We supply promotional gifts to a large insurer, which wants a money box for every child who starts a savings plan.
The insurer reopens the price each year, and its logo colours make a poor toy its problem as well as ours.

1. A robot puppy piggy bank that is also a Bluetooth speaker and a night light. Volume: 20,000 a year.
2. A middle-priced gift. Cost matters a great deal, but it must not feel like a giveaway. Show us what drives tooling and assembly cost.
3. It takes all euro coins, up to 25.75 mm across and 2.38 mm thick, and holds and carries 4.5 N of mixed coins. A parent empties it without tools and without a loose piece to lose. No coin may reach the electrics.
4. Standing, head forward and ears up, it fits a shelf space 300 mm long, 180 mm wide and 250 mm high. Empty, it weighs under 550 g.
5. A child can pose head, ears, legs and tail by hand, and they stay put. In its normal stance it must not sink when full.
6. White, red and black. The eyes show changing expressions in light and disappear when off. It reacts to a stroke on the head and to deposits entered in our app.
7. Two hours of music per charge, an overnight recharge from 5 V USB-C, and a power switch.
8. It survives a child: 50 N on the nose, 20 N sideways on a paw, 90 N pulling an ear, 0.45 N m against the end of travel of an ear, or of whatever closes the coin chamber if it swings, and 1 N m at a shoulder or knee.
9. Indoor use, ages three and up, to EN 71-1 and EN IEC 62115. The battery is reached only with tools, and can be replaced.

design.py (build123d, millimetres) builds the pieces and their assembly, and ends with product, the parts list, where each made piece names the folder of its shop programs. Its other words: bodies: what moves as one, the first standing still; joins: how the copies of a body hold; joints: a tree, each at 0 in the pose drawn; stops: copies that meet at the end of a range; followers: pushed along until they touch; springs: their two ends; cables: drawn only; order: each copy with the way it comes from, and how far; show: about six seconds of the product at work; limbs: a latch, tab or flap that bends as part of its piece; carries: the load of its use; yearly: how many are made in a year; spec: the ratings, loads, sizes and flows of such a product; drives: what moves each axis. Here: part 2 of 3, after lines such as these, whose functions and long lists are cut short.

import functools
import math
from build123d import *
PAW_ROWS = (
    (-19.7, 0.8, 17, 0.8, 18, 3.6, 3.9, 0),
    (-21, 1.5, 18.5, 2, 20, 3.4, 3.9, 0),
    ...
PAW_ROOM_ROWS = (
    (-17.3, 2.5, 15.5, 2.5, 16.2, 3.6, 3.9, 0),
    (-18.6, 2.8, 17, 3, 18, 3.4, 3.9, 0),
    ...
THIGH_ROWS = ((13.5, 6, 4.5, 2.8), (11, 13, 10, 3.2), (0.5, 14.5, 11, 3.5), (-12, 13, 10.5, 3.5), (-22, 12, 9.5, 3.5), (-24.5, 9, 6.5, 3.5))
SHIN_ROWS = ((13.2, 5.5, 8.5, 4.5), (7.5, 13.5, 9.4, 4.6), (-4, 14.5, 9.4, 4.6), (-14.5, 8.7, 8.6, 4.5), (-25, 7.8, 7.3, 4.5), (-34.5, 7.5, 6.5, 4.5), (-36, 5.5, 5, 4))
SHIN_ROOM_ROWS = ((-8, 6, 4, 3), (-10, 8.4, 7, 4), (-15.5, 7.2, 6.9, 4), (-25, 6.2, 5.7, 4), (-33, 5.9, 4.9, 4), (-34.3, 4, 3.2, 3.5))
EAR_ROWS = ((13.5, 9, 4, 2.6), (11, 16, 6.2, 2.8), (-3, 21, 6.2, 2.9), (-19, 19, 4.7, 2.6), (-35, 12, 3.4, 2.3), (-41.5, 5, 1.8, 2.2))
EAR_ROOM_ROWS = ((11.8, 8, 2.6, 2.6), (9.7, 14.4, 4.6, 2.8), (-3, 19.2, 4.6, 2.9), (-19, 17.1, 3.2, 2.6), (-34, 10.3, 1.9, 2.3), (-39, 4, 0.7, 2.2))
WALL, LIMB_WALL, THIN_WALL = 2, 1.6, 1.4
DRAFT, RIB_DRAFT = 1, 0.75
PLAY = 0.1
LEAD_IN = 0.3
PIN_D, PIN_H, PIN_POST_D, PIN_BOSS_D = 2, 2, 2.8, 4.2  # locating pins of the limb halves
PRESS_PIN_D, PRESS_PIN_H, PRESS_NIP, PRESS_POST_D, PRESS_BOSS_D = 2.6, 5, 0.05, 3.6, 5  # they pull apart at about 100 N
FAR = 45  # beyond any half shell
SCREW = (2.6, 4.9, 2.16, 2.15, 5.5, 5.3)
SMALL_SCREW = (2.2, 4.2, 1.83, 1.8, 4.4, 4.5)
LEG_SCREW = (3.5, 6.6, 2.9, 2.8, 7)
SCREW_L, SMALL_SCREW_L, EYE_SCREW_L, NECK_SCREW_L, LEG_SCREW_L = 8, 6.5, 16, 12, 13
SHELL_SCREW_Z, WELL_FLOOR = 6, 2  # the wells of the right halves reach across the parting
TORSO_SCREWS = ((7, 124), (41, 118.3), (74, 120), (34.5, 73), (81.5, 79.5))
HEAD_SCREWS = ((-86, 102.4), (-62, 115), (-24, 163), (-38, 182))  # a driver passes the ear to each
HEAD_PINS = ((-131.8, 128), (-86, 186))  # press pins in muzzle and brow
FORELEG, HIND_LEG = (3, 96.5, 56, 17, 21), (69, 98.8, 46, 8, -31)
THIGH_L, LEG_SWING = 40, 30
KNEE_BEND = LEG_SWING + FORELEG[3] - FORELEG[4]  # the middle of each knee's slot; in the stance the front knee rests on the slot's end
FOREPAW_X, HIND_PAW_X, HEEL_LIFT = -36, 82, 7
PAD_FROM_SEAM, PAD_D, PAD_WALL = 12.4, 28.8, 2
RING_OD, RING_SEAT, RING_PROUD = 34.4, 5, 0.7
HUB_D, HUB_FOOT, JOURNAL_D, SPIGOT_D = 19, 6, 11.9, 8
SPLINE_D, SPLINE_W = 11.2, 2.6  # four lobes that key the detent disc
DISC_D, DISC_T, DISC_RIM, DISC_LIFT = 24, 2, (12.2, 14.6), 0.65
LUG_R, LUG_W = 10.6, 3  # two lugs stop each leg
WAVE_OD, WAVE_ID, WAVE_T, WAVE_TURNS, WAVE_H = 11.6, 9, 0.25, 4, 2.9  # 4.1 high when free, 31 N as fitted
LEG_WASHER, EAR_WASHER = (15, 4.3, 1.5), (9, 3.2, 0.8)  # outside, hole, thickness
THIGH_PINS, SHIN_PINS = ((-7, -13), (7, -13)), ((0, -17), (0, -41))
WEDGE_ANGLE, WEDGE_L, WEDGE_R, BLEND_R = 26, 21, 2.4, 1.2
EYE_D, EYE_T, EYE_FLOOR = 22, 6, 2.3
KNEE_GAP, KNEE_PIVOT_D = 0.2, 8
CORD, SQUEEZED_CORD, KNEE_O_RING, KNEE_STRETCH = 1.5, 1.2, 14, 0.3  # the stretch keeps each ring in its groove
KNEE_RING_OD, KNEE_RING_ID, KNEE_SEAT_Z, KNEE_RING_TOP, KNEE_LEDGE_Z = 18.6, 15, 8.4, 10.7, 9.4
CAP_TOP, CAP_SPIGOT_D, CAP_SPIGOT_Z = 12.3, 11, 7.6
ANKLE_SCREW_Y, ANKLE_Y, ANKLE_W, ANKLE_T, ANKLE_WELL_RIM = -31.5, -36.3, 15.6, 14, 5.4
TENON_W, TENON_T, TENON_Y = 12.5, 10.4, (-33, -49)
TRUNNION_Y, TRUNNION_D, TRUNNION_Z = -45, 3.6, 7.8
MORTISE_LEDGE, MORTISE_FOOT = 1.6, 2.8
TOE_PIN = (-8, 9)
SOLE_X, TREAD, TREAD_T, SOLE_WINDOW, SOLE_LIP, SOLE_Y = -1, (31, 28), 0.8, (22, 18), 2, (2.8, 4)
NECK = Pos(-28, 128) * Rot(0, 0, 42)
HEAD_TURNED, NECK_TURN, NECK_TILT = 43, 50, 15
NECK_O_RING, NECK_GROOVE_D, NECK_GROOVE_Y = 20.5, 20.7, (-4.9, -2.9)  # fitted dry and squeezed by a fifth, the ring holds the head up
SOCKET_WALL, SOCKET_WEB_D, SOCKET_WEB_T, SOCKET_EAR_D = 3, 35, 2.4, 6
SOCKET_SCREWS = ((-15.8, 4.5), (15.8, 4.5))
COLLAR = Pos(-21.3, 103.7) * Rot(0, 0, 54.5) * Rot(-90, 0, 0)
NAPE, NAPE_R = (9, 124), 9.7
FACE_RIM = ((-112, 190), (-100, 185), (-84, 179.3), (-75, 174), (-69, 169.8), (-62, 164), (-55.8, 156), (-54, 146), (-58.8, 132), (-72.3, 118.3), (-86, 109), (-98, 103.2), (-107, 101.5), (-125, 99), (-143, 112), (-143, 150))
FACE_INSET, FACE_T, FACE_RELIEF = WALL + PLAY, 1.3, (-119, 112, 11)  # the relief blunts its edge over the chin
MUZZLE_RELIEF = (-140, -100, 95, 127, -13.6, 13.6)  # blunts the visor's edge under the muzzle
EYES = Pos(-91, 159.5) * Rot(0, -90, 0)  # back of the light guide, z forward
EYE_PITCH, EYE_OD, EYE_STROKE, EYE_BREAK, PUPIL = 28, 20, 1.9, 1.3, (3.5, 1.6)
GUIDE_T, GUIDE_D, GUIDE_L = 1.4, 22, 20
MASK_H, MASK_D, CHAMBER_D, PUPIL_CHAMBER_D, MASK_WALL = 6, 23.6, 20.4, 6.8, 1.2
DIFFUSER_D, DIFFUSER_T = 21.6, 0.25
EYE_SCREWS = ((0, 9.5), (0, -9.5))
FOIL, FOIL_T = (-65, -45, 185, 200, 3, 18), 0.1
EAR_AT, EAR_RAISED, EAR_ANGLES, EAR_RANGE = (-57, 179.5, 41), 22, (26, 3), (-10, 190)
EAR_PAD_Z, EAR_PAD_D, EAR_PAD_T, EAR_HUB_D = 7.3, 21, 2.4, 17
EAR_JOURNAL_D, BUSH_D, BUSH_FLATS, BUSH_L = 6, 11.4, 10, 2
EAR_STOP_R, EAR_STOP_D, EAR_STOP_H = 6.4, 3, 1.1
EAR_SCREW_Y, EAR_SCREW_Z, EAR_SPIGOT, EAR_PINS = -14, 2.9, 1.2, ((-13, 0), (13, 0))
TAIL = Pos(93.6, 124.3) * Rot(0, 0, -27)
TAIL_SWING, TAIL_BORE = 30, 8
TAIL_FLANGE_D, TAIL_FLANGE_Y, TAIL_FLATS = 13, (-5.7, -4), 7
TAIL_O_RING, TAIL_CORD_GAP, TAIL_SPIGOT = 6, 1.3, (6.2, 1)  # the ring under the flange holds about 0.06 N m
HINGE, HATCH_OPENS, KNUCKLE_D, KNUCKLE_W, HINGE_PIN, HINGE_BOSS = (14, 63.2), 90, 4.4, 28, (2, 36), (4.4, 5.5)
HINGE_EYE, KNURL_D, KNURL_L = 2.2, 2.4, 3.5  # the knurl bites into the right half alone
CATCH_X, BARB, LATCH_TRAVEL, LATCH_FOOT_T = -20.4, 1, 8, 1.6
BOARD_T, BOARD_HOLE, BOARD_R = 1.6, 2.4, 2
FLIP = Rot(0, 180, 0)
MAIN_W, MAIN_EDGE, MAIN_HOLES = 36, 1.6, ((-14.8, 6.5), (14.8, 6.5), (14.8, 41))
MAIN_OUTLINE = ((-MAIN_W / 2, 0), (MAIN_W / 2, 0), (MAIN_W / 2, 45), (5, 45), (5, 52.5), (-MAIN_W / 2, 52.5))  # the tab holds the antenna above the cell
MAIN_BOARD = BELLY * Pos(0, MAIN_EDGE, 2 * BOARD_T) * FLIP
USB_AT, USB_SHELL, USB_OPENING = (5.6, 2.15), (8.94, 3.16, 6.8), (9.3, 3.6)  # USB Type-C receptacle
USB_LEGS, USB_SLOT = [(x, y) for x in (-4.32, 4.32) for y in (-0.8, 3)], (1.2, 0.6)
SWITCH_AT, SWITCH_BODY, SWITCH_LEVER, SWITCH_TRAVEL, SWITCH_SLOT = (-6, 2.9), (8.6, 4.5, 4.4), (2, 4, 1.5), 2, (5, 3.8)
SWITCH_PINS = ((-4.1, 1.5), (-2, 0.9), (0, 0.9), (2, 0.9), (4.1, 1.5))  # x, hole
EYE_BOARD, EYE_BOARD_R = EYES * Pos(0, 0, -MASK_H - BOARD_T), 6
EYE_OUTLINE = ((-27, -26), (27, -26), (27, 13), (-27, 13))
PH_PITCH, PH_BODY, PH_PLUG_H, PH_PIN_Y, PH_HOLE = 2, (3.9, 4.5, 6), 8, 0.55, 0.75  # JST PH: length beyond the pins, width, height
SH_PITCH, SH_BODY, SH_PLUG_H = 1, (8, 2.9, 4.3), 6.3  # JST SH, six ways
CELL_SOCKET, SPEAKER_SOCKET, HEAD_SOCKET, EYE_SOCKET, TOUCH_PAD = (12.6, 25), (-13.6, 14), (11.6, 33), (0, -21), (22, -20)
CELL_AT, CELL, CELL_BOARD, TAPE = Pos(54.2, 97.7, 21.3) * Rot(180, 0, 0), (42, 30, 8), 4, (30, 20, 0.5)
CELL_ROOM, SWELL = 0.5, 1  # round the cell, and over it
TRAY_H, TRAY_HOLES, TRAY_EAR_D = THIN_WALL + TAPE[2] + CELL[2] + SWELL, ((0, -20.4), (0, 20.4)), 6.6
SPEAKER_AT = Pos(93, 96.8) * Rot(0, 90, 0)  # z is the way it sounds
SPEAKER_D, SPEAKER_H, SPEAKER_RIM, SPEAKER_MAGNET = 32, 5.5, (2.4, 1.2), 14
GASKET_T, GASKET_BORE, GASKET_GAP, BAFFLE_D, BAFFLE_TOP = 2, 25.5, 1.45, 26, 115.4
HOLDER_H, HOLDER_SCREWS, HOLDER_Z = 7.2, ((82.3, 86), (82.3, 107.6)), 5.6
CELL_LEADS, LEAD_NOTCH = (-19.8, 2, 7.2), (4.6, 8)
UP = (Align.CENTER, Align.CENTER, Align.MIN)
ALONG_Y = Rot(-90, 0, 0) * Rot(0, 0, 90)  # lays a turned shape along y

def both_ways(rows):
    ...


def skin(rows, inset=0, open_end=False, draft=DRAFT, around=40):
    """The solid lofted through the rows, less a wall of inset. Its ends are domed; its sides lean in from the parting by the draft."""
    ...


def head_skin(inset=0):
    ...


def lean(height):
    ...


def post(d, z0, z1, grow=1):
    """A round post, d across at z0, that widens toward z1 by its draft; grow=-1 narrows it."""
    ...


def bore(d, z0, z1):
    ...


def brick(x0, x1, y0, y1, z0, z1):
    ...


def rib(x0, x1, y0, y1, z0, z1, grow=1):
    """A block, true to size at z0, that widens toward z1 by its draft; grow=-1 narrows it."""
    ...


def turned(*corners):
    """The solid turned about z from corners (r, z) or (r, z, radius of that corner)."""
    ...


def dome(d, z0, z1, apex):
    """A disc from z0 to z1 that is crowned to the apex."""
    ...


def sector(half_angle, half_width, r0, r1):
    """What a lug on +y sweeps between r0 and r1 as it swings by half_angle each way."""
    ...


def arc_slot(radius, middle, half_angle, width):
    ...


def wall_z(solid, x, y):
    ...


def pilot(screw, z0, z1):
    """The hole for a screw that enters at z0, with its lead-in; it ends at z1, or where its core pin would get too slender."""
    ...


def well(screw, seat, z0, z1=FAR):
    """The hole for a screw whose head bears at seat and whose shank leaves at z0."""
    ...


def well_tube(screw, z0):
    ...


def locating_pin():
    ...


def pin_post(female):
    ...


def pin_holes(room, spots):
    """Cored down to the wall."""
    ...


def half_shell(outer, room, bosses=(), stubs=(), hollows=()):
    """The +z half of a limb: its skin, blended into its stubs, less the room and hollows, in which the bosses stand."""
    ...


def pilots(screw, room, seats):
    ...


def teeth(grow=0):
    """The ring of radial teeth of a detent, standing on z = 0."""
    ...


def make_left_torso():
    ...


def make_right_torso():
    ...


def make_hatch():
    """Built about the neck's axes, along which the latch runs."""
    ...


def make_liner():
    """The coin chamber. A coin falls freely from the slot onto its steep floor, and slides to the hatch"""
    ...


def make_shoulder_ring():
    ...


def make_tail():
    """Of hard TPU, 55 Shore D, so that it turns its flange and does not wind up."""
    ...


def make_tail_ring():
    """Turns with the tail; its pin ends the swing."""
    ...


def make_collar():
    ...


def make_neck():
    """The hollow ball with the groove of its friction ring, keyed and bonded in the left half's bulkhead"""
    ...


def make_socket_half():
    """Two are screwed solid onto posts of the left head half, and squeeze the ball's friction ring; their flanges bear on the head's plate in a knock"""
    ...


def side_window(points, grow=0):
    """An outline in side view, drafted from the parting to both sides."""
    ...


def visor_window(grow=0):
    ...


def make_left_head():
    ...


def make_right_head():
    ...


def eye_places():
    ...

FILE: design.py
def eye_segments(play=0):
    """Upper arc, lower arc and pupil of each eye, drafted from the guide's plate forward; with play, their slots."""
    outer, inner = EYE_OD / 2 + play, EYE_OD / 2 - EYE_STROKE - play
    slope = 0 if play else lean(GUIDE_L)
    with BuildPart() as eye:
        add(turned((inner - slope / 2, 0), (outer + slope / 2, 0), (outer - slope / 2, GUIDE_L), (inner + slope / 2, GUIDE_L)))
        add(rib(-EYE_OD, EYE_OD, play - EYE_BREAK / 2, EYE_BREAK / 2 - play, 0, GUIDE_L), mode=Mode.SUBTRACT)
        add(rib(-PUPIL[0] / 2 - play, PUPIL[0] / 2 + play, -PUPIL[1] / 2 - play, PUPIL[1] / 2 + play, GUIDE_L, 0))
    return [place * segment for place in eye_places() for segment in eye.solids()]


def make_visor():
    """One unbroken smoked window: lit segments shine through it, and unlit ones vanish."""
    with BuildPart() as visor:
        add(head_skin())
        add(visor_window(-PLAY), mode=Mode.INTERSECT)
        add(head_skin(WALL), mode=Mode.SUBTRACT)
        add(brick(*MUZZLE_RELIEF), mode=Mode.SUBTRACT)
    return visor.part


def nose_notch():
    """Forks the face shell round the muzzle's press pin."""
    (x, y), r = HEAD_PINS[0], PRESS_BOSS_D / 2 + 3 * PLAY
    return Rot(0, -90, 0) * rib(-FAR, FAR, y - r, y + r, -x - r, FAR - x)


def make_face_shell():
    """Backs visor and muzzle, hides the inside of the head, and carries the eye unit"""
    x, y, z = FACE_RELIEF
    with BuildPart() as shell:
        add(head_skin(FACE_INSET))
        add(side_window(FACE_RIM), mode=Mode.INTERSECT)
        with BuildPart(mode=Mode.SUBTRACT):
            add(head_skin(FACE_INSET + FACE_T))
            add([EYES * Pos(spot) * post(SMALL_SCREW[4], GUIDE_T, FAR) for spot in EYE_SCREWS], mode=Mode.SUBTRACT)
        add([nose_notch(), Rot(0, -90, 0) * rib(-z, z, y - FAR, y, -x, FAR)], mode=Mode.SUBTRACT)
        room = EYES.inverse() * head_skin(FACE_INSET + FACE_T)
        add([EYES * hole for hole in pilots(SMALL_SCREW, room, [(*spot, GUIDE_T) for spot in EYE_SCREWS])], mode=Mode.SUBTRACT)
        add([EYES * slot for slot in eye_segments(1.5 * PLAY)], mode=Mode.SUBTRACT)
    return shell.part


def make_light_guide():
    """Carries the light of each chamber through the face shell, to just behind the visor."""
    with BuildPart() as guide:
        add(eye_segments())
        add(EYES.inverse() * head_skin(FACE_INSET + PLAY), mode=Mode.INTERSECT)
        with BuildSketch():
            with Locations(*eye_places()):
                Circle(GUIDE_D / 2)
            SlotCenterToCenter(2 * EYE_SCREWS[0][1], EYE_PITCH - GUIDE_D + 3, rotation=90)
            with Locations(*EYE_SCREWS):
                Circle(BOARD_HOLE / 2, mode=Mode.SUBTRACT)
        extrude(amount=GUIDE_T)
    return guide.part


def make_eye_mask():
    """Three reflecting chambers behind each eye"""
    with BuildPart() as mask:
        with Locations(*eye_places()):
            add(post(MASK_D, 0, -MASK_H))
        with BuildSketch():
            Rectangle(EYE_PITCH - CHAMBER_D, 2 * MASK_WALL)
            Rectangle(2 * MASK_WALL, 2 * EYE_SCREWS[0][1])
            with Locations(*EYE_SCREWS):
                Circle(SMALL_SCREW[4] / 2 + 0.3)
        extrude(amount=-MASK_H, taper=-RIB_DRAFT)
        with BuildPart(mode=Mode.SUBTRACT):
            with Locations(*eye_places()):
                add(post(CHAMBER_D, 0, -MASK_H, -1))
                add([post(PUPIL_CHAMBER_D + 2 * MASK_WALL, 0, -MASK_H), rib(-MASK_D / 2, MASK_D / 2, -MASK_WALL / 2, MASK_WALL / 2, 0, -MASK_H)], mode=Mode.SUBTRACT)
                add([post(PUPIL_CHAMBER_D, 0, -MASK_H, -1), bore(DIFFUSER_D + 2 * PLAY, -DIFFUSER_T, 0)])
        with Locations(*EYE_SCREWS):
            add(post(BOARD_HOLE, -MASK_H, 0), mode=Mode.SUBTRACT)
    return mask.part


def make_diffuser():
    with BuildPart() as film:
        Cylinder(DIFFUSER_D / 2, DIFFUSER_T, align=UP)
    return film.part


def make_touch_foil():
    with BuildPart() as foil:
        add(brick(*FOIL))
        add(head_skin(WALL), mode=Mode.INTERSECT)
        add(head_skin(WALL + FOIL_T), mode=Mode.SUBTRACT)
    return foil.part


# Ears


def ear_half(boss, female):
    bosses = [Pos(0, EAR_SCREW_Y) * boss, *[Pos(spot) * pin_post(female) for spot in EAR_PINS]]
    return half_shell(skin(both_ways(EAR_ROWS)), skin(both_ways(EAR_ROOM_ROWS)), bosses)


def make_outer_ear():
    with BuildPart() as ear:
        add(ear_half(post(SMALL_SCREW[4], 0, FAR), female=True))
        add(Pos(0, EAR_SCREW_Y) * post(SMALL_SCREW[4], 0, -EAR_SPIGOT, -1))
        add(Pos(0, EAR_SCREW_Y) * pilot(SMALL_SCREW, -EAR_SPIGOT, SMALL_SCREW_L - EAR_SCREW_Z + 0.5), mode=Mode.SUBTRACT)
        add(pin_holes(skin(both_ways(EAR_ROOM_ROWS)), EAR_PINS), mode=Mode.SUBTRACT)
    return ear.part


def make_inner_ear():
    r, end = EAR_JOURNAL_D / 2, EAR_PAD_Z + EAR_PAD_T + BUSH_L + SQUEEZED_CORD
    with BuildPart() as ear:
        add(ear_half(well_tube(SMALL_SCREW, 0), female=False))
        add(turned((0, EAR_PAD_Z - 2.6), (EAR_HUB_D / 2, EAR_PAD_Z - 2.6), (EAR_HUB_D / 2 - PLAY, EAR_PAD_Z, 0.4), (r, EAR_PAD_Z), (r - 2 * lean(end - EAR_PAD_Z), end - LEAD_IN), (r - LEAD_IN - PLAY, end), (0, end)))
        add(Pos(0, -EAR_STOP_R) * bore(EAR_STOP_D, EAR_PAD_Z - 1, EAR_PAD_Z + EAR_STOP_H))  # stop pin
        with Locations(*EAR_PINS):
            add(locating_pin())
        add([pilot(SCREW, end, 1), Pos(0, EAR_SCREW_Y) * well(SMALL_SCREW, EAR_SCREW_Z, -1, EAR_PAD_Z)], mode=Mode.SUBTRACT)
        add(Pos(0, EAR_SCREW_Y) * bore(SMALL_SCREW[4] + 2 * PLAY, 0, EAR_SPIGOT), mode=Mode.SUBTRACT)
    return ear.part


def make_ear_bush():
    """The pad that the ear turns on; its face is z = 0."""
    r, low = EAR_JOURNAL_D / 2 + PLAY, -EAR_PAD_T - BUSH_L
    with BuildPart() as bush:
        add(turned((r + LEAD_IN, 0), (EAR_PAD_D / 2 - PLAY, 0, 0.6), (EAR_PAD_D / 2, -EAR_PAD_T), (BUSH_D / 2, -EAR_PAD_T), (BUSH_D / 2 - 0.8, low), (r - 2 * lean(low), low), (r, -LEAD_IN)))
        add([brick(x, x + 2, -BUSH_D, BUSH_D, low, -EAR_PAD_T) for x in (BUSH_FLATS / 2, -BUSH_FLATS / 2 - 2)], mode=Mode.SUBTRACT)
        extrude(arc_slot(EAR_STOP_R, 180, (EAR_RANGE[1] - EAR_RANGE[0]) / 2 - 0.8, EAR_STOP_D + 2 * PLAY), amount=EAR_STOP_H + PLAY, dir=(0, 0, -1), mode=Mode.SUBTRACT)
    return bush.part


# Legs


def wedge(half_angle, length, top, start=KNEE_PIVOT_D):
    """A blunt wedge along +y, whose flanks meet on the z axis."""
    near, far = ((reach * math.sin(math.radians(half_angle)), reach * math.cos(math.radians(half_angle))) for reach in (start, length))
    with BuildPart() as block:
        with BuildSketch(Plane.XY.offset(-1)):
            Polygon(near, far, (-far[0], far[1]), (-near[0], near[1]), align=None)
        extrude(amount=top + 1, taper=RIB_DRAFT)
    return block.part


def knuckle(inset=0, floor=0):
    """The thigh's stub and eye; with an inset, the room in them."""
    r, top = EYE_D / 2 - inset, EYE_T - floor
    with BuildPart() as stub:
        with Locations((0, inset / math.sin(math.radians(WEDGE_ANGLE)) - THIGH_L)):
            add(wedge(WEDGE_ANGLE, WEDGE_L - 1.5 * inset, top - 2 * PLAY, KNEE_PIVOT_D - 2.5 * inset))
        if not inset:
            fillet(stub.edges().group_by(Axis.Z)[-1].sort_by(Axis.Y)[1:3], WEDGE_R)
        add(Pos(0, -THIGH_L) * turned((0, -1), (r, -1), (r - 2 * lean(top), top, 0.6), (0, top)))
    return stub.part


def thigh_half(female):
    rows = both_ways(THIGH_ROWS)
    bosses = [*[Pos(spot) * pin_post(female) for spot in THIGH_PINS], Pos(0, -THIGH_L) * post(KNEE_PIVOT_D + 2 * LIMB_WALL, 0, FAR)]
    with BuildPart() as half:
        add(half_shell(skin(rows), skin(rows, LIMB_WALL), bosses, [knuckle()], [knuckle(LIMB_WALL, EYE_FLOOR)]))
        r = KNEE_PIVOT_D / 2 + PLAY
        add(Pos(0, -THIGH_L) * turned((0, 0), (r + lean(EYE_T), 0), (r, EYE_T - LEAD_IN), (r + LEAD_IN, EYE_T), (0, EYE_T)), mode=Mode.SUBTRACT)
        with BuildSketch(Plane((0, -THIGH_L, EYE_T))):  # a friction ring in each face keeps the eye centred
            Circle((KNEE_O_RING + KNEE_STRETCH) / 2 + CORD + 0.3)
            Circle((KNEE_O_RING + KNEE_STRETCH) / 2, mode=Mode.SUBTRACT)
        extrude(amount=KNEE_GAP - SQUEEZED_CORD, mode=Mode.SUBTRACT)
    return half.part


def make_outer_thigh():
    with BuildPart() as thigh:
        add(thigh_half(female=True))
        add(pin_holes(skin(both_ways(THIGH_ROWS), LIMB_WALL), THIGH_PINS), mode=Mode.SUBTRACT)
    return thigh.part


def spline(play=0):
    with BuildSketch() as lobes:
        for turn in (0, 90):
            Rectangle(SPLINE_D + 2, SPLINE_W + 2 * play, rotation=turn)
        Circle(SPLINE_D / 2 + play, mode=Mode.INTERSECT)
        Circle(SPIGOT_D / 2 + play)
    return lobes.sketch


def make_inner_thigh():
    """Carries the journal of shoulder or hip."""
    journal, spigot, hub = JOURNAL_D / 2, SPIGOT_D / 2, HUB_D / 2
    shoulder, end = PAD_FROM_SEAM + PAD_WALL - PLAY, PAD_FROM_SEAM + PAD_WALL + DISC_T + WAVE_H
    with BuildPart() as thigh:
        add(thigh_half(female=False))
        with BuildPart():
            add(turned((0, HUB_FOOT), (hub + PLAY, HUB_FOOT), (hub, PAD_FROM_SEAM, 0.4), (journal, PAD_FROM_SEAM), (journal, shoulder - LEAD_IN), (journal - LEAD_IN, shoulder), (spigot - PLAY / 2, shoulder), (spigot - 1.5 * PLAY, end - LEAD_IN), (spigot - 1.5 * PLAY - LEAD_IN, end), (0, end)))
            extrude(Pos(0, 0, shoulder) * spline(), amount=DISC_T - PLAY / 2, dir=(0, 0, 1), taper=RIB_DRAFT)
        # Coring of the hub round the screw's boss
        boss, ceiling, floor = LEG_SCREW[4] / 2, PAD_FROM_SEAM - LIMB_WALL, end + LEG_WASHER[2] - LEG_SCREW_L - 1
        add(turned((0, 0), (hub - LIMB_WALL + 0.2, 0), (hub - LIMB_WALL, ceiling), (boss + PLAY, ceiling), (boss, floor - THIN_WALL), (0, floor - THIN_WALL)), mode=Mode.SUBTRACT)
        with Locations(*THIGH_PINS):
            add(locating_pin())
        add(pilot(LEG_SCREW, end, floor), mode=Mode.SUBTRACT)
    return thigh.part


def make_detent_disc():
    """Splined to the thigh. Its teeth click in the torso's, its notches end the swing, and its rim meets the washer when the leg is pulled"""
    with BuildPart() as disc:
        with BuildSketch():
            Circle(DISC_D / 2)
            with PolarLocations(0, 2):
                add(sector(LEG_SWING, LUG_W / 2 + lean(DISC_T + 1), LUG_R - 2 * PLAY, DISC_D), mode=Mode.SUBTRACT)
            add(spline(PLAY), mode=Mode.SUBTRACT)
        extrude(amount=-DISC_T)
        with BuildSketch(Plane.XY.offset(-DISC_T)):
            Circle(DISC_RIM[1] / 2)
            Circle(DISC_RIM[0] / 2, mode=Mode.SUBTRACT)
        extrude(amount=DISC_LIFT - WAVE_H)
        add(teeth())
    return disc.part


def knee_pocket(bend):
    """Takes the thigh's eye; the ends of its slot, which lies about the bend, stop the knee."""
    top = EYE_T + KNEE_GAP
    with BuildPart() as pocket:
        add([post(EYE_D + 6 * PLAY, top, -1), Rot(0, 0, -bend) * wedge(WEDGE_ANGLE + LEG_SWING, THIGH_L, top)])
    return pocket.part


def tenon(grow=0):
    with BuildPart() as peg:
        add([rib(-TENON_W / 2 - grow, TENON_W / 2 + grow, TENON_Y[1] - grow, TENON_Y[0], -2, TENON_T / 2 + grow, -1)])
        fillet(peg.edges().filter_by(Axis.Y).group_by(Axis.Z)[-1], 2 + grow)
    return peg.part


def shin_half(bend, boss, female):
    bosses = [Pos(0, ANKLE_SCREW_Y) * boss, *[Pos(spot) * pin_post(female) for spot in SHIN_PINS]]
    room = rib(LIMB_WALL - TENON_W / 2, TENON_W / 2 - LIMB_WALL, TENON_Y[1] + LIMB_WALL, ANKLE_SCREW_Y, TENON_T / 2 - LIMB_WALL, -1)
    r = TRUNNION_D / 2
    with BuildPart() as half:
        add(half_shell(skin(both_ways(SHIN_ROWS)), skin(both_ways(SHIN_ROOM_ROWS)), bosses, [tenon()], [room]))
        add(knee_pocket(bend), mode=Mode.SUBTRACT)
        r_pivot = KNEE_PIVOT_D / 2
        add(turned((0, 0), (r_pivot - LEAD_IN, 0), (r_pivot - PLAY, LEAD_IN), (r_pivot, EYE_T + 1), (0, EYE_T + 1)))
        add(Pos(0, TRUNNION_Y) * turned((0, TENON_T / 2 - 1), (r, TENON_T / 2 - 1), (r, TRUNNION_Z - LEAD_IN), (r - LEAD_IN, TRUNNION_Z), (0, TRUNNION_Z)))
    return half.part


def cap_seat():
    return turned((0, CAP_SPIGOT_Z), (CAP_SPIGOT_D / 2, CAP_SPIGOT_Z), (CAP_SPIGOT_D / 2, KNEE_SEAT_Z), (KNEE_RING_OD / 2 + PLAY, KNEE_SEAT_Z), (KNEE_RING_OD / 2 + 1.5 * PLAY, CAP_TOP), (0, CAP_TOP))


def outer_shin(bend):
    with BuildPart() as shin:
        add(shin_half(bend, post(SMALL_SCREW[4], 0, FAR), female=True))
        add([Pos(spot) * post(PIN_D + 2 * PLAY, 0, PIN_H + 1, -1) for spot in SHIN_PINS], mode=Mode.SUBTRACT)
        add([cap_seat(), Pos(0, ANKLE_SCREW_Y) * pilot(SMALL_SCREW, 0, SMALL_SCREW_L - WELL_FLOOR + 0.6)], mode=Mode.SUBTRACT)
        add(well(SCREW, WELL_FLOOR, -1, CAP_TOP), mode=Mode.SUBTRACT)
    return shin.part


def knee_bead(foot):
    inner, outer, ledge = KNEE_RING_ID / 2, KNEE_RING_OD / 2, CAP_SPIGOT_D / 2
    return turned((ledge, foot), (outer, foot), (outer, KNEE_RING_TOP, 1.1), (inner, KNEE_RING_TOP, 0.6), (inner, KNEE_LEDGE_Z), (ledge, KNEE_LEDGE_Z))


def inner_shin(bend):
    """The ring round its cap is moulded in."""
    r = SMALL_SCREW[5] / 2
    with BuildPart() as shin:
        add(shin_half(bend, well_tube(SMALL_SCREW, 0), female=False))
        add(knee_bead(CAP_SPIGOT_Z))
        add([Pos(spot) * locating_pin() for spot in SHIN_PINS])
        add(bore(CAP_SPIGOT_D, CAP_SPIGOT_Z, CAP_TOP), mode=Mode.SUBTRACT)
        add([pilot(SCREW, 0, CAP_SPIGOT_Z), Pos(0, ANKLE_SCREW_Y) * well(SMALL_SCREW, WELL_FLOOR, -1, CAP_TOP)], mode=Mode.SUBTRACT)
        add(Pos(0, ANKLE_SCREW_Y, ANKLE_WELL_RIM) * turned((0, 0), (r, 0), (r + WALL, 1.5 * WALL), (0, 1.5 * WALL)), mode=Mode.SUBTRACT)  # the well's eased mouth
    return shin.part


def make_outer_left_shin():
    return outer_shin(KNEE_BEND)


def make_inner_left_shin():
    return inner_shin(-KNEE_BEND)


def make_outer_right_shin():
    return outer_shin(-KNEE_BEND)


def make_inner_right_shin():
    return inner_shin(KNEE_BEND)


def make_knee_ring():
    with BuildPart() as ring:
        add(knee_bead(KNEE_SEAT_Z))
    return ring.part


def make_knee_cap():
    with BuildPart() as cap:
        add([dome(KNEE_RING_ID - 2 * PLAY, KNEE_LEDGE_Z, KNEE_RING_TOP - 0.5, CAP_TOP), bore(CAP_SPIGOT_D - 2 * PLAY, CAP_SPIGOT_Z + PLAY, KNEE_LEDGE_Z)])
        add(dome(CAP_SPIGOT_D - 2 * THIN_WALL, CAP_SPIGOT_Z, CAP_TOP - THIN_WALL - 0.6, CAP_TOP - THIN_WALL), mode=Mode.SUBTRACT)
    return cap.part


def knee_place(leg):
    x, y, _, thigh, shin = leg
    return Pos(x, y) * Rot(0, 0, -thigh) * Pos(0, -THIGH_L) * Rot(0, 0, thigh - shin)


def paw_place(leg):
    """A forepaw stands flat; a hind paw stands on the front edge of its tread."""
    toe = SOLE_X - TREAD[0] / 2
    return Pos(FOREPAW_X, 0) if leg == FORELEG else Pos(HIND_PAW_X + toe, 0) * Rot(0, 0, HEEL_LIFT) * Pos(-toe, 0)


def ankle_place(leg):
    return paw_place(leg).inverse() * knee_place(leg)


def mortise():
    """A rib that takes the front of a hind leg's tenon, so that the paw can't rock on its pegs. A ledge ties it to the paw's top, and a foot reaches under the tenon"""
    front, end = -TENON_W / 2 - PLAY, TENON_Y[1] - PLAY
    with BuildPart() as wall:
        add(rib(front - THIN_WALL, front, end - THIN_WALL, TENON_Y[0], 0, FAR))
        add(rib(front - THIN_WALL - MORTISE_LEDGE, front - THIN_WALL / 2, ANKLE_Y - THIN_WALL, TENON_Y[0], 0, FAR))
        add(rib(front - THIN_WALL / 2, front + MORTISE_FOOT, end - THIN_WALL, end, 0, FAR))
    return wall.part


def paw_notches(leg):
    ankle = ankle_place(leg)
    with BuildPart() as mouth:
        with BuildSketch(Plane.XZ.offset(-ANKLE_Y)):
            RectangleRounded(ANKLE_W, ANKLE_T, 2.5)
        extrude(amount=-ANKLE_W)
    (w, t), x = SOLE_WINDOW, SOLE_X
    return [ankle * mouth.part, ankle * tenon(PLAY), rib(x - w / 2, x + w / 2, -1, SOLE_Y[1], t / 2, -1)]


def paw_half(leg, right):
    trunnion = Pos((ankle_place(leg) * Pos(0, TRUNNION_Y)).position)
    room, ribs = skin(PAW_ROOM_ROWS), [ankle_place(leg) * mortise()] if leg == HIND_LEG else []
    with BuildPart() as half:
        add(half_shell(skin(PAW_ROWS), room, [trunnion * post(TRUNNION_D + 2 * THIN_WALL, TENON_T / 2 + 2 * PLAY, FAR), Pos(TOE_PIN) * pin_post(right), *ribs]))
        for notch in paw_notches(leg):
            add(notch, mode=Mode.SUBTRACT)
        add(trunnion * post(TRUNNION_D + 3 * PLAY, TENON_T / 2, max(wall_z(room, trunnion.position.X, trunnion.position.Y) - 1, TRUNNION_Z + 0.3), -1), mode=Mode.SUBTRACT)
        if right:
            add(pin_holes(room, [TOE_PIN]), mode=Mode.SUBTRACT)
            mirror(about=Plane.XY, mode=Mode.REPLACE)
        else:
            add(Pos(TOE_PIN) * locating_pin())
    return half.part


def make_left_forepaw_half():
    return paw_half(FORELEG, right=False)


def make_right_forepaw_half():
    return paw_half(FORELEG, right=True)


def make_left_hind_paw_half():
    return paw_half(HIND_LEG, right=False)


def make_right_hind_paw_half():
    return paw_half(HIND_LEG, right=True)


def make_sole():
    """A tread with a lip that the paw's halves close round"""
    w, t = (size - PLAY for size in SOLE_WINDOW)
    with BuildPart() as sole:
        with BuildSketch(Plane.XZ):
            RectangleRounded(*TREAD, 6)
        extrude(amount=-TREAD_T)
        add([brick(-w / 2, w / 2, TREAD_T, SOLE_Y[0], -t / 2, t / 2), brick(-w / 2 - SOLE_LIP, w / 2 + SOLE_LIP, *SOLE_Y, -t / 2 - SOLE_LIP, t / 2 + SOLE_LIP)])
    return sole.part




def ph_pins(at, ways):
    return [(at[0] + PH_PITCH * (k - (ways - 1) / 2), at[1] + PH_PIN_Y) for k in range(ways)]


def board(outline, corner, screws, pins):
    with BuildPart() as bare:
        with BuildSketch() as blank:
            Polygon(*outline, align=None)
            fillet(blank.vertices(), corner)
            for spot, d in (*[(hole, BOARD_HOLE) for hole in screws], *pins):
                with Locations(spot):
                    Circle(d / 2, mode=Mode.SUBTRACT)
        extrude(amount=BOARD_T)
    return bare.part

def make_main_board():
    switch = [((SWITCH_AT[0] + x, SWITCH_AT[1]), d) for x, d in SWITCH_PINS]
    with BuildPart() as main:
        add(board(MAIN_OUTLINE, BOARD_R, MAIN_HOLES, switch + [(pin, PH_HOLE) for pin in ph_pins(SPEAKER_SOCKET, 2) + ph_pins(CELL_SOCKET, 3)]))
        with BuildSketch(Plane(USB_AT)):
            with Locations(*USB_LEGS):
                SlotOverall(*USB_SLOT, rotation=90)
        extrude(amount=BOARD_T, mode=Mode.SUBTRACT)
    return main.part


def make_eye_board():
    return board(EYE_OUTLINE, EYE_BOARD_R, EYE_SCREWS, [(TOUCH_PAD, 1)])


def ph_body(ways):
    return (PH_BODY[0] + PH_PITCH * (ways - 1), *PH_BODY[1:])


def make_socket(body, ways=0):
    length, width, height = body
    with BuildPart() as socket:
        Box(*body, align=UP)
        with Locations((0, 0, 1.5)):
            Box(length - 1.2, width - 1.2, height, align=UP, mode=Mode.SUBTRACT)
            Box(1, width, height, align=(Align.CENTER, Align.MIN, Align.MIN), mode=Mode.SUBTRACT)  # keyway
        for pin in ph_pins((0, 0), ways):
            add(Pos(pin) * bore(0.6, -3.4, 0))
    return socket.part


def make_plug(body, top):
    length, width, height = body
    with BuildPart() as plug:
        with Locations((0, 0, 1.5)):
            Box(length - 1.2, width - 1.2, top - 1.5, align=UP)
            Box(0.8, width / 2, top - 1.5, align=(Align.CENTER, Align.MIN, Align.MIN))  # key
        with Locations((0, 0, height + PLAY)):
            Box(length, width - 1.2, top - height - PLAY, align=UP)
    return plug.part


def make_usb_socket():
    width, height, depth = USB_SHELL
    with BuildPart() as socket:
        with BuildSketch(Plane.XZ.offset(-depth / 2)):
            with Locations((0, height / 2)):
                SlotOverall(width, height)
        extrude(amount=depth)
        with Locations(*[(x, y, -1) for x, y in USB_LEGS]):
            Box(0.26, 0.7, 1 + height / 2, align=UP)
        with BuildSketch(Plane.XZ.offset(depth / 2)):  # USB Type-C: 8.34 x 2.56 round its tongue
            with Locations((0, height / 2)):
                SlotOverall(8.34, 2.56)
                Rectangle(6.69, 0.7, mode=Mode.SUBTRACT)
        extrude(amount=-6.2, mode=Mode.SUBTRACT)
    return socket.part


def make_switch_body():
    (_, depth, height), (lever_l, _, lever_t) = SWITCH_BODY, SWITCH_LEVER
    with BuildPart() as body:
        Box(*SWITCH_BODY, align=UP)
        with Locations((0, -depth / 2, height / 2)):
            Box(lever_l + SWITCH_TRAVEL, 2, lever_t + 2 * PLAY, mode=Mode.SUBTRACT)
        with Locations(*[(x, 0, -1.5) for x, _ in SWITCH_PINS]):
            Box(0.4, 0.6, 3)
    return body.part


def make_switch_lever():
    lever_l, reach, lever_t = SWITCH_LEVER
    with BuildPart() as lever:
        with Locations((-SWITCH_TRAVEL / 2, 0.95 - SWITCH_BODY[1] / 2, SWITCH_BODY[2] / 2)):
            Box(lever_l, reach + 0.95, lever_t, align=(Align.CENTER, Align.MAX, Align.CENTER))
    return lever.part


def make_cell():
    length, width, thickness = CELL
    with BuildPart() as cell:
        add(brick(-length / 2 + CELL_BOARD, length / 2, -width / 2, width / 2, 0, thickness))
        fillet(cell.edges().filter_by(Axis.X), 0.3 * thickness)
        add(brick(-length / 2, -length / 2 + CELL_BOARD, 2 - width / 2, width / 2 - 2, 0.1 * thickness, 0.9 * thickness))  # protection board under tape
    return cell.part


def make_cell_tape():
    with BuildPart() as tape:
        Box(*TAPE, align=UP)
    return tape.part


def tray_rim(level):
    """The outline of the tray's rim and of its cover, with an ear for each screw."""
    with BuildSketch(Plane.XY.offset(level)) as rim:
        Rectangle(*[size + 2 * (CELL_ROOM + THIN_WALL + lean(TRAY_H)) for size in CELL[:2]])
        SlotCenterToCenter(2 * TRAY_HOLES[1][1], TRAY_EAR_D, rotation=90)
        with Locations(*TRAY_HOLES):
            Circle(SCREW[0] / 2 + PLAY, mode=Mode.SUBTRACT)
    return rim.sketch


def make_cell_tray():
    """Its floor walls the cell off from the hip's screw."""
    x, y = (size / 2 + CELL_ROOM for size in CELL[:2])
    with BuildPart() as tray:
        add(rib(-x - THIN_WALL, x + THIN_WALL, -y - THIN_WALL, y + THIN_WALL, 0, TRAY_H))
        extrude(tray_rim(TRAY_H), amount=-THIN_WALL)
        add(rib(-x, x, -y, y, THIN_WALL, TRAY_H), mode=Mode.SUBTRACT)
    return tray.part


def make_cell_cover():
    """Shuts the tray, passes the leads, and carries the top of the main board on a blind boss."""
    boss, (deep, wide), end = (CELL_AT.inverse() * MAIN_BOARD * Pos(MAIN_HOLES[2])).position, LEAD_NOTCH, -CELL[0] / 2 - CELL_ROOM - THIN_WALL
    with BuildPart() as cover:
        extrude(tray_rim(TRAY_H), amount=THIN_WALL)
        add(brick(end - 1, end + deep, CELL_LEADS[1] - wide / 2, CELL_LEADS[1] + wide / 2, TRAY_H, 2 * TRAY_H), mode=Mode.SUBTRACT)
        with Locations((boss.X, boss.Y)):
            add(post(SMALL_SCREW[4], boss.Z, TRAY_H + THIN_WALL))
            add(pilot(SMALL_SCREW, boss.Z, TRAY_H + THIN_WALL), mode=Mode.SUBTRACT)
    return cover.part


def make_speaker():
    r, (rim_w, rim_t), magnet = SPEAKER_D / 2, SPEAKER_RIM, SPEAKER_MAGNET / 2
    with BuildPart() as speaker:
        add(turned((0, -1.2), (magnet - 2, -2.3), (r - rim_w, -0.7), (r - rim_w, 0), (r, 0), (r, -rim_t), (r - rim_w, -rim_t), (r - rim_w - 1, -3.5), (magnet, -3.5), (magnet, -SPEAKER_H, 0.5), (0, -SPEAKER_H)))
    return speaker.part


def make_speaker_gasket():
    with BuildPart() as gasket:
        Cylinder(SPEAKER_D / 2, GASKET_T, align=UP)
        Hole(GASKET_BORE / 2)
    return gasket.part


def make_speaker_holder():
    """A cup that presses the speaker's rim on the gasket; slotted ears take its screws."""
    r, rim_t = SPEAKER_D / 2 + PLAY, SPEAKER_RIM[1]
    outer, floor = r + THIN_WALL, THIN_WALL - HOLDER_H
    with BuildPart() as holder:
        add(turned((r + PLAY, 0.4), (outer, 0.4), (outer - PLAY, -HOLDER_H, 0.6), (SPEAKER_MAGNET / 2 + 2, -HOLDER_H), (SPEAKER_MAGNET / 2 + 2, floor), (r - 1.4, floor), (r - 1.3, -rim_t), (r, -rim_t)))
        for x, y in HOLDER_SCREWS:
            hole = (SPEAKER_AT.inverse() * Pos(x, y, HOLDER_Z)).position
            add(rib(hole.X, hole.X + THIN_WALL, hole.Y - 2.3, hole.Y + 2.3, hole.Z - 2.5, floor - 0.5))
            with BuildSketch(Plane((hole.X - 1, hole.Y, hole.Z - 2.5), x_dir=(0, 0, 1), z_dir=(1, 0, 0))):
                SlotCenterToCenter(5, BOARD_HOLE)
            extrude(amount=2 * WALL, mode=Mode.SUBTRACT)
    return holder.part


# Standard parts


def make_screw(screw, length):
    d, head, high = screw[:3]
    with BuildPart() as part:
        add(turned((0, -length), (d / 10, -length), (d / 2, 0.8 * d - length), (d / 2, 0), (head / 2, 0), (head / 2, 0.58 * high), (head / 3, high), (0, high)))
        with Locations((0, 0, high)):
            for turn in (0, 90):
                Box(d, d / 5, high, rotation=(0, 0, turn), mode=Mode.SUBTRACT)
    return part.part


def make_washer(outer, hole, thickness):
    with BuildPart() as washer:
        Cylinder(outer / 2, thickness, align=UP)
        Hole(hole / 2)
    return washer.part


def make_hatch_pin():
    with BuildPart() as pin:
        Cylinder(HINGE_PIN[0] / 2, HINGE_PIN[1], align=UP)
        chamfer(pin.edges().filter_by(GeomType.CIRCLE), 2 * PLAY)
        with BuildSketch(Plane.XY.offset(LEAD_IN)):
            with PolarLocations(KNURL_D / 2 - LEAD_IN, 8):
                RegularPolygon(LEAD_IN, 3)
        extrude(amount=KNURL_L - LEAD_IN)
    return pin.part


def make_wave_spring():
    pitch = (WAVE_H - WAVE_T) / WAVE_TURNS
    wave, angles = (pitch - WAVE_T / 2) / 2, [math.radians(10 * k + 5) for k in range(36)]
    rise = (WAVE_H - WAVE_T - 2 * wave) / (WAVE_TURNS - 1)
    with BuildPart() as spring:
        for k in range(WAVE_TURNS):
            narrower = PLAY * (k % 2)
            height = lambda a: k * rise + wave + wave * (-1) ** k * math.cos(3 * a)
            edges = [Edge.make_spline([(d / 2 * math.cos(a), d / 2 * math.sin(a), height(a)) for a in angles], periodic=True) for d in (WAVE_ID + narrower, WAVE_OD - narrower)]
            extrude(Face.make_surface_from_curves(*edges), amount=WAVE_T, dir=(0, 0, 1))
    return spring.part


def make_o_ring(bore_d):
    with BuildPart() as ring:
        Torus((bore_d + CORD) / 2, CORD / 2)
    return ring.part



SIDE = Plane.XZ.location
HEAD = SIDE * NECK * Rot(0, HEAD_TURNED, 0) * NECK.inverse()
SOCKET = HEAD * NECK
SIDES = (1, -1)  # the dog's left and right
LEGS = [(leg, side) for leg in (FORELEG, HIND_LEG) for side in SIDES]


def outward(side):
    return Rot(0, 0 if side > 0 else 180, 0)


THIGHS = [SIDE * Pos(0, 0, side * leg[2]) * Pos(leg[:2]) * Rot(0, 0, -leg[3]) * outward(side) for leg, side in LEGS]
SHINS = [SIDE * Pos(0, 0, side * leg[2]) * knee_place(leg) * outward(side) for leg, side in LEGS]
PAWS = [SIDE * Pos(0, 0, side * leg[2]) * paw_place(leg) for leg, side in LEGS]
PADS = [thigh * Pos(0, 0, -PAD_FROM_SEAM) for thigh in THIGHS]
DISCS = [pad * Pos(0, 0, -PAD_WALL) for pad in PADS]
EAR_AXES = [HEAD * Pos(*EAR_AT[:2], side * EAR_AT[2]) * Rot(-side * EAR_RAISED, 0, 0) for side in SIDES]
EARS = [axis * Rot(0, 0, -angle) * outward(side) for axis, angle, side in zip(EAR_AXES, EAR_ANGLES, SIDES)]
BUSHES = [axis * outward(side) * Pos(0, 0, -EAR_PAD_Z) * Rot(0, 0, 90 - 90 * side) for axis, side in zip(EAR_AXES, SIDES)]
BUSH_ENDS = [ear * FLIP * Pos(0, 0, EAR_PAD_Z + EAR_PAD_T + BUSH_L) for ear in EARS]
MAIN, EYE, TRAY, SPEAKER = SIDE * MAIN_BOARD, HEAD * EYE_BOARD, SIDE * CELL_AT, SIDE * SPEAKER_AT
TWO_WAY, THREE_WAY = (MAIN * Pos(*spot, BOARD_T) for spot in (SPEAKER_SOCKET, CELL_SOCKET))
SIX_WAYS = [MAIN * Pos(*HEAD_SOCKET, BOARD_T), EYE * Pos(EYE_SOCKET) * FLIP]
SWITCH = MAIN * Pos(*SWITCH_AT, BOARD_T)
CELL_PLACE = TRAY * Pos(0, 0, THIN_WALL + TAPE[2])

if __name__ == "__main__":
    screw, small_screw = make_screw(SCREW, SCREW_L), make_screw(SMALL_SCREW, SMALL_SCREW_L)
    eye_screw, neck_screw, leg_screw = make_screw(SMALL_SCREW, EYE_SCREW_L), make_screw(SCREW, NECK_SCREW_L), make_screw(LEG_SCREW, LEG_SCREW_L)
    shoulder_ring, disc, wave_spring, leg_washer = make_shoulder_ring(), make_detent_disc(), make_wave_spring(), make_washer(*LEG_WASHER)
    outer_thigh, inner_thigh = make_outer_thigh(), make_inner_thigh()
    outer_left_shin, inner_left_shin, outer_right_shin, inner_right_shin = make_outer_left_shin(), make_inner_left_shin(), make_outer_right_shin(), make_inner_right_shin()
    knee_ring, knee_cap, knee_o_ring, sole = make_knee_ring(), make_knee_cap(), make_o_ring(KNEE_O_RING), make_sole()
    left_forepaw, right_forepaw, left_hind_paw, right_hind_paw = make_left_forepaw_half(), make_right_forepaw_half(), make_left_hind_paw_half(), make_right_hind_paw_half()
    outer_ear, inner_ear, ear_bush, ear_o_ring, ear_washer = make_outer_ear(), make_inner_ear(), make_ear_bush(), make_o_ring(EAR_JOURNAL_D), make_washer(*EAR_WASHER)
    socket_half, diffuser = make_socket_half(), make_diffuser()
    socket_6, plug_6 = make_socket(SH_BODY), make_plug(SH_BODY, SH_PLUG_H)
    assembly = Compound(
        children=[
            SIDE * make_left_torso(),  # Left torso half-1
            SIDE * make_right_torso(),  # Right torso half-1
            *[SIDE * Pos(*spot, SHELL_SCREW_Z - WELL_FLOOR) * FLIP * screw for spot in TORSO_SCREWS],  # Torso screw
            SIDE * NECK * make_hatch(),  # Hatch-1
            SIDE * Pos(*HINGE, -HINGE_PIN[1] / 2) * make_hatch_pin(),  # Hatch pin-1
            SIDE * NECK * make_liner(),  # Coin liner-1
            SIDE * TAIL * make_tail(),  # Tail-1
            SIDE * TAIL * ALONG_Y * make_tail_ring(),  # Tail ring-1
            SIDE * TAIL * ALONG_Y * Pos(0, 0, TAIL_FLANGE_Y[0] - TAIL_CORD_GAP / 2) * make_o_ring(TAIL_O_RING),  # Tail friction ring-1
            SIDE * COLLAR * make_collar(),  # Collar-1
            SIDE * NECK * make_neck(),  # Neck ball-1
            SIDE * NECK * ALONG_Y * Pos(0, 0, sum(NECK_GROOVE_Y) / 2) * make_o_ring(NECK_O_RING),  # Neck friction ring-1
            MAIN * make_main_board(),  # Main board-1
            *[MAIN * Pos(*hole, BOARD_T) * small_screw for hole in MAIN_HOLES],  # Main board screw
            MAIN * Pos(*USB_AT, BOARD_T) * make_usb_socket(),  # USB-C socket-1
            SWITCH * make_switch_body(),  # Power switch-1
            SWITCH * make_switch_lever(),  # Power switch lever-1
            TWO_WAY * make_socket(ph_body(2), 2),  # Two-way socket-1
            TWO_WAY * make_plug(ph_body(2), PH_PLUG_H),  # Two-way plug-1
            THREE_WAY * make_socket(ph_body(3), 3),  # Three-way socket-1
            THREE_WAY * make_plug(ph_body(3), PH_PLUG_H),  # Three-way plug-1
            *[place * socket_6 for place in SIX_WAYS],  # Six-way socket
            *[place * plug_6 for place in SIX_WAYS],  # Six-way plug
            TRAY * make_cell_tray(),  # Cell tray-1
            TRAY * make_cell_cover(),  # Cell cover-1
            *[TRAY * Pos(*hole, TRAY_H + THIN_WALL) * screw for hole in TRAY_HOLES],  # Cell cover screw
            TRAY * Pos(0, 0, THIN_WALL) * make_cell_tape(),  # Cell pad-1
            CELL_PLACE * make_cell(),  # Cell-1
            SPEAKER * make_speaker(),  # Speaker-1
            SPEAKER * make_speaker_gasket(),  # Speaker gasket-1
            SPEAKER * make_speaker_holder(),  # Speaker holder-1
            *[SIDE * Pos(*spot, HOLDER_Z - THIN_WALL) * FLIP * small_screw for spot in HOLDER_SCREWS],  # Speaker screw
            HEAD * make_left_head(),  # Left head half-1
            HEAD * make_right_head(),  # Right head half-1
            *[HEAD * Pos(*spot, SHELL_SCREW_Z - WELL_FLOOR) * FLIP * screw for spot in HEAD_SCREWS],  # Head screw
            *[SOCKET * outward(side) * socket_half for side in SIDES],  # Neck socket half
            *[SOCKET * Pos(*spot, -SOCKET_WEB_T) * FLIP * neck_screw for spot in SOCKET_SCREWS],  # Neck screw
            HEAD * make_visor(),  # Visor-1
            HEAD * make_face_shell(),  # Face shell-1
            HEAD * EYES * make_light_guide(),  # Light guide-1
            *[HEAD * EYES * place * Pos(0, 0, -DIFFUSER_T) * diffuser for place in eye_places()],  # Eye diffuser
            HEAD * EYES * make_eye_mask(),  # Eye mask-1
            EYE * make_eye_board(),  # Eye board-1
            *[EYE * Pos(hole) * FLIP * eye_screw for hole in EYE_SCREWS],  # Eye screw
            HEAD * make_touch_foil(),  # Touch foil-1
            EARS[0] * outer_ear,  # Red outer ear-1
            EARS[0] * FLIP * inner_ear,  # Red inner ear-1
            EARS[1] * outer_ear,  # White outer ear-1
            EARS[1] * FLIP * inner_ear,  # White inner ear-1
            *[ear * FLIP * Pos(0, EAR_SCREW_Y, EAR_SCREW_Z) * small_screw for ear in EARS],  # Ear screw
            *[place * ear_bush for place in BUSHES],  # Ear bush
            *[end * Pos(0, 0, SQUEEZED_CORD / 2) * ear_o_ring for end in BUSH_ENDS],  # Ear friction ring
            *[end * Pos(0, 0, SQUEEZED_CORD) * ear_washer for end in BUSH_ENDS],  # Ear washer
            *[end * Pos(0, 0, SQUEEZED_CORD + EAR_WASHER[2]) * screw for end in BUSH_ENDS],  # Ear pivot screw
            *[pad * Pos(0, 0, -RING_SEAT) * shoulder_ring for pad in PADS],  # Shoulder ring
            *[place * disc for place in DISCS],  # Detent disc
            *[place * Pos(0, 0, -DISC_T - WAVE_H) * wave_spring for place in DISCS],  # Wave spring
            *[place * FLIP * Pos(0, 0, DISC_T + WAVE_H) * leg_washer for place in DISCS],  # Leg washer
            *[place * FLIP * Pos(0, 0, DISC_T + WAVE_H + LEG_WASHER[2]) * leg_screw for place in DISCS],  # Leg screw
            *[thigh * outer_thigh for thigh in THIGHS],  # Outer thigh
            *[thigh * FLIP * inner_thigh for thigh in THIGHS],  # Inner thigh
            *[shin * Pos(0, 0, face * (EYE_T + KNEE_GAP - SQUEEZED_CORD / 2)) * knee_o_ring for face in SIDES for shin in SHINS],  # Knee friction ring
            *[shin * outer_left_shin for shin in SHINS[::2]],  # Outer left shin
            *[shin * FLIP * inner_left_shin for shin in SHINS[::2]],  # Inner left shin
            *[shin * outer_right_shin for shin in SHINS[1::2]],  # Outer right shin
            *[shin * FLIP * inner_right_shin for shin in SHINS[1::2]],  # Inner right shin
            *[shin * Pos(0, 0, WELL_FLOOR) * screw for shin in SHINS],  # Knee screw
            *[shin * FLIP * Pos(0, ANKLE_SCREW_Y, WELL_FLOOR) * small_screw for shin in SHINS],  # Ankle screw
            *[shin * knee_ring for shin in SHINS],  # Knee ring
            *[shin * outward(side) * knee_cap for side in SIDES for shin in SHINS],  # Knee cap
            *[paw * left_forepaw for paw in PAWS[:2]],  # Left forepaw half
            *[paw * right_forepaw for paw in PAWS[:2]],  # Right forepaw half
            *[paw * left_hind_paw for paw in PAWS[2:]],  # Left hind paw half
            *[paw * right_hind_paw for paw in PAWS[2:]],  # Right hind paw half
            *[paw * Pos(SOLE_X, 0) * sole for paw in PAWS],  # Sole
        ]
    )


def point(place, *offset):
    return [round(v, 3) for v in (place * Pos(*offset)).position] if offset else point(place, 0, 0, 0)


def way(place, *direction):
    return [round(v, 5) for v in (place * Pos(*(direction or (0, 0, 1)))).position - place.position]


def made(folder, finish, material="ABS", **more):
    return {"folder": folder, "material": material, "finish": finish, **more}


def bought(name, material, finish, grams, **more):
    return {"bought": name, "material": material, "finish": finish, "grams": grams, **more}


def put(copies, source, travel=40, **more):
    return {"put": [copies] if isinstance(copies, str) else copies, "from": source, "travel": travel, **more}


def copies(name, count):
    return [f"{name}-{k + 1}" for k in range(count)]


WHITE, RED = "#f2f2f5 plastic", "#d0141e plastic"
LEFT, RIGHT = way(SIDE), way(SIDE, 0, 0, -1)
LEG_NAMES = ("left fore", "right fore", "left hind", "right hind")
HIP_NAMES = ("left shoulder", "right shoulder", "left hip", "right hip")
SHIN_HALVES = [(f"Outer {kind} shin-{n}", f"Inner {kind} shin-{n}") for n in (1, 2) for kind in ("left", "right")]
PAW_HALVES = [(f"Left {kind} half-{n}", f"Right {kind} half-{n}") for kind in ("forepaw", "hind paw") for n in (1, 2)]
TORSO_HALVES, HEAD_HALVES, EAR_NAMES = ("Left torso half-1", "Right torso half-1"), ("Left head half-1", "Right head half-1"), (("left ear", "Red"), ("right ear", "White"))
bodies, joins, joints, stops, followers, springs, order = {"torso": []}, [], [], [], [], [], []

# Neck, tail, hatch and switch
bodies["head"] = [*HEAD_HALVES, *copies("Head screw", len(HEAD_SCREWS)), "Visor-1", "Face shell-1", "Light guide-1", "Eye mask-1", "Eye board-1", "Touch foil-1", "Six-way socket-2", "Six-way plug-2"]
bodies["head"] += [copy for name in ("Neck socket half", "Neck screw", "Eye diffuser", "Eye screw", "Ear bush") for copy in copies(name, 2)]
bodies.update({"tail": ["Tail-1", "Tail ring-1", "Tail friction ring-1"], "hatch": ["Hatch-1"], "collar": ["Collar-1"], "switch lever": ["Power switch lever-1"]})
neck_range = {"tilt": [-NECK_TILT, NECK_TILT], "lean": [-NECK_TILT, NECK_TILT], "turn": [-NECK_TURN - HEAD_TURNED, NECK_TURN - HEAD_TURNED]}
joints += [
    {"name": "neck", "type": "ball", "on": "torso", "moves": "head", "at": point(SOCKET), "axis": way(SOCKET, 0, 1, 0), "range": neck_range, "holds_by": ["Neck friction ring-1", "Neck socket half-1"]},
    {"name": "tail", "type": "hinge", "on": "torso", "moves": "tail", "at": point(SIDE * TAIL), "axis": way(SIDE * TAIL, 0, 1, 0), "range": [-TAIL_SWING, TAIL_SWING], "holds_by": ["Tail friction ring-1", TORSO_HALVES[0]]},
    {"name": "hatch", "type": "hinge", "on": "torso", "moves": "hatch", "at": point(SIDE, *HINGE), "axis": LEFT, "range": [0, HATCH_OPENS], "after": {"latch": LATCH_TRAVEL}, "holds_by": ["Hatch-1", TORSO_HALVES[0]]},  # the latch holds it shut; let go, it falls open
    {"name": "collar", "type": "ball", "on": "torso", "moves": "collar", "at": point(SIDE, NAPE[0] - NAPE_R / 2, NAPE[1] + NAPE_R), "axis": way(SIDE * COLLAR), "slack": True},  # no joint holds it: it lies loose on the shoulders, kept on by the head
    {"name": "power switch", "type": "slide", "on": "torso", "moves": "switch lever", "at": point(SWITCH), "axis": way(SWITCH, 1, 0, 0), "range": [0, SWITCH_TRAVEL], "holds_by": ["Power switch lever-1", "Power switch-1"]},
]
stops += [{"joint": "tail", "at": end * TAIL_SWING, "between": ["Tail ring-1", half]} for end, half in zip(SIDES, TORSO_HALVES)]
stops += [{"joint": "hatch", "at": HATCH_OPENS, "between": ["Hatch-1", TORSO_HALVES[0]]}]
joins += [["Hatch pin-1", TORSO_HALVES[1], "press"], [*HEAD_HALVES, "press"], ["Visor-1", "Face shell-1", "glue"]]
joins += [["Neck ball-1", TORSO_HALVES[0], "glue"], ["Face shell-1", HEAD_HALVES[0], "glue"]]  # to the left halves alone, so that the right ones come off for repair
joins += [["Tail ring-1", "Tail-1", "snap"], ["Cell pad-1", "Cell tray-1", "glue"], ["Cell-1", "Cell pad-1", "glue"], ["Speaker gasket-1", "Speaker-1", "glue"]]
joins += [["Touch foil-1", HEAD_HALVES[0], "glue"], *[[film, "Eye mask-1", "glue"] for film in copies("Eye diffuser", 2)]]
SOCKETS_ON = {"Main board-1": ["Two-way socket-1", "Three-way socket-1", "Six-way socket-1"], "Eye board-1": ["Six-way socket-2"]}
for board_name, sockets in SOCKETS_ON.items():
    joins += [join for socket in sockets for join in ([socket, board_name, "solder"], [socket.replace("socket", "plug"), socket, "press"])]  # a plug holds by its friction lock, and pulls out
joins += [[part, "Main board-1", "solder"] for part in ("USB-C socket-1", "Power switch-1")]

# Ears
for k, (name, colour) in enumerate(EAR_NAMES):
    n, inner, outer, inward = k + 1, f"{colour} inner ear-1", f"{colour} outer ear-1", way(EARS[k], 0, 0, -1)
    fittings = [f"{part}-{n}" for part in ("Ear screw", "Ear bush", "Ear friction ring", "Ear washer", "Ear pivot screw")]
    swing = [end - EAR_ANGLES[k] for end in EAR_RANGE]
    bodies[name] = [inner, outer, fittings[0], *fittings[2:]]
    joints.append({"name": name, "type": "hinge", "on": "head", "moves": name, "at": point(EARS[k]), "axis": way(EAR_AXES[k], 0, 0, -1), "range": swing, "holds_by": [fittings[2], fittings[1]]})
    stops += [{"joint": name, "at": end, "between": [inner, fittings[1]]} for end in swing]
    joins.append([fittings[1], HEAD_HALVES[k], "glue"])
    order.append({"group": name, "steps": [{"put": [outer]}, put(inner, inward), *[put(part, inward) for part in fittings]]})

# Legs
for k, ((leg, side), name, hip) in enumerate(zip(LEGS, LEG_NAMES, HIP_NAMES)):
    n, half, knee, out, inward = k + 1, TORSO_HALVES[k % 2], f"{name} knee", way(THIGHS[k]), way(THIGHS[k], 0, 0, -1)
    copy = lambda *names: [f"{piece}-{n}" for piece in names]
    thigh_out, thigh_in, disc, o_ring, sole, shin_out, shin_in = *copy("Outer thigh", "Inner thigh", "Detent disc", "Knee friction ring", "Sole"), *SHIN_HALVES[k]
    inner_o_ring, inner_cap = (f"{piece}-{n + len(LEGS)}" for piece in ("Knee friction ring", "Knee cap"))
    bodies[f"{name} thigh"] = [thigh_in, thigh_out, o_ring, inner_o_ring, *copy("Wave spring", "Leg washer", "Leg screw")]
    bodies[f"{name} detent"] = [disc]
    bodies[f"{name} shin"] = [shin_out, shin_in, sole, inner_cap, *PAW_HALVES[k], *copy("Knee screw", "Ankle screw", "Knee ring", "Knee cap")]
    off_centre = KNEE_BEND + leg[4] - leg[3]
    knee_range = [off_centre - LEG_SWING, off_centre + LEG_SWING]
    joints += [
        {"name": hip, "type": "hinge", "on": "torso", "moves": f"{name} thigh", "at": point(PADS[k]), "axis": LEFT, "range": [-LEG_SWING, LEG_SWING], "holds_by": [disc, half], "lifted": True},
        {"name": f"{hip} detent", "type": "slide", "on": f"{name} thigh", "moves": f"{name} detent", "at": point(DISCS[k]), "axis": inward, "range": [0, DISC_LIFT]},
        {"name": knee, "type": "hinge", "on": f"{name} thigh", "moves": f"{name} shin", "at": point(SHINS[k]), "axis": LEFT, "range": knee_range, "holds_by": [o_ring, shin_out], "lifted": True},
    ]
    followers.append({"joint": f"{hip} detent", "between": [disc, half], "toward": -1})
    springs.append({"copy": f"Wave spring-{n}", "from": [f"{name} thigh", point(DISCS[k], 0, 0, -DISC_T - WAVE_H)], "to": [f"{name} detent", point(DISCS[k], 0, 0, -DISC_T)]})
    stops += [{"joint": hip, "at": end, "between": [disc, half]} for end in (-LEG_SWING, LEG_SWING)]
    stops.append({"joint": f"{hip} detent", "at": DISC_LIFT, "between": [disc, f"Leg washer-{n}"]})
    stops += [{"joint": knee, "at": end, "between": [shin_in, thigh_in]} for end in knee_range]
    joins += [[thigh_out, thigh_in, "glue"], [*PAW_HALVES[k], "glue"], [*copy("Knee cap"), shin_out, "glue"], [inner_cap, shin_in, "glue"], [*copy("Shoulder ring"), half, "glue"]]
    order.append({"group": f"{name} thigh", "steps": [{"put": [thigh_in]}, put(thigh_out, out), put(o_ring, out), put(inner_o_ring, inward)]})
    steps = [{"put": [shin_in]}, *[put(part, out) for part in (f"@{name} thigh", shin_out, *copy("Knee screw", "Knee ring", "Knee cap"))], put(copy("Ankle screw"), inward), put(inner_cap, inward)]
    order.append({"group": f"{name} leg", "steps": [*steps, put(PAW_HALVES[k][0], LEFT), put(sole, RIGHT), put(PAW_HALVES[k][1], RIGHT)]})


def legs_on(half):
    """Rings and legs go on from outside, detents and screws from inside."""
    steps = []
    for k in (half, half + 2):
        steps += [put(part, way(THIGHS[k]), 60) for part in (f"Shoulder ring-{k + 1}", f"@{LEG_NAMES[k]} leg")]
        steps += [put(f"{part}-{k + 1}", way(THIGHS[k], 0, 0, -1), 60) for part in ("Detent disc", "Wave spring", "Leg washer", "Leg screw")]
    return steps


def fitted(board_name, source, parts=()):
    return [{"put": [board_name]}, *[put(part, source) for part in (*parts, SOCKETS_ON[board_name])]]


HEAD_RIGHT, BEHIND_EYES, SOUND = way(HEAD, 0, 0, -1), way(EYE, 0, 0, -1), way(SPEAKER)
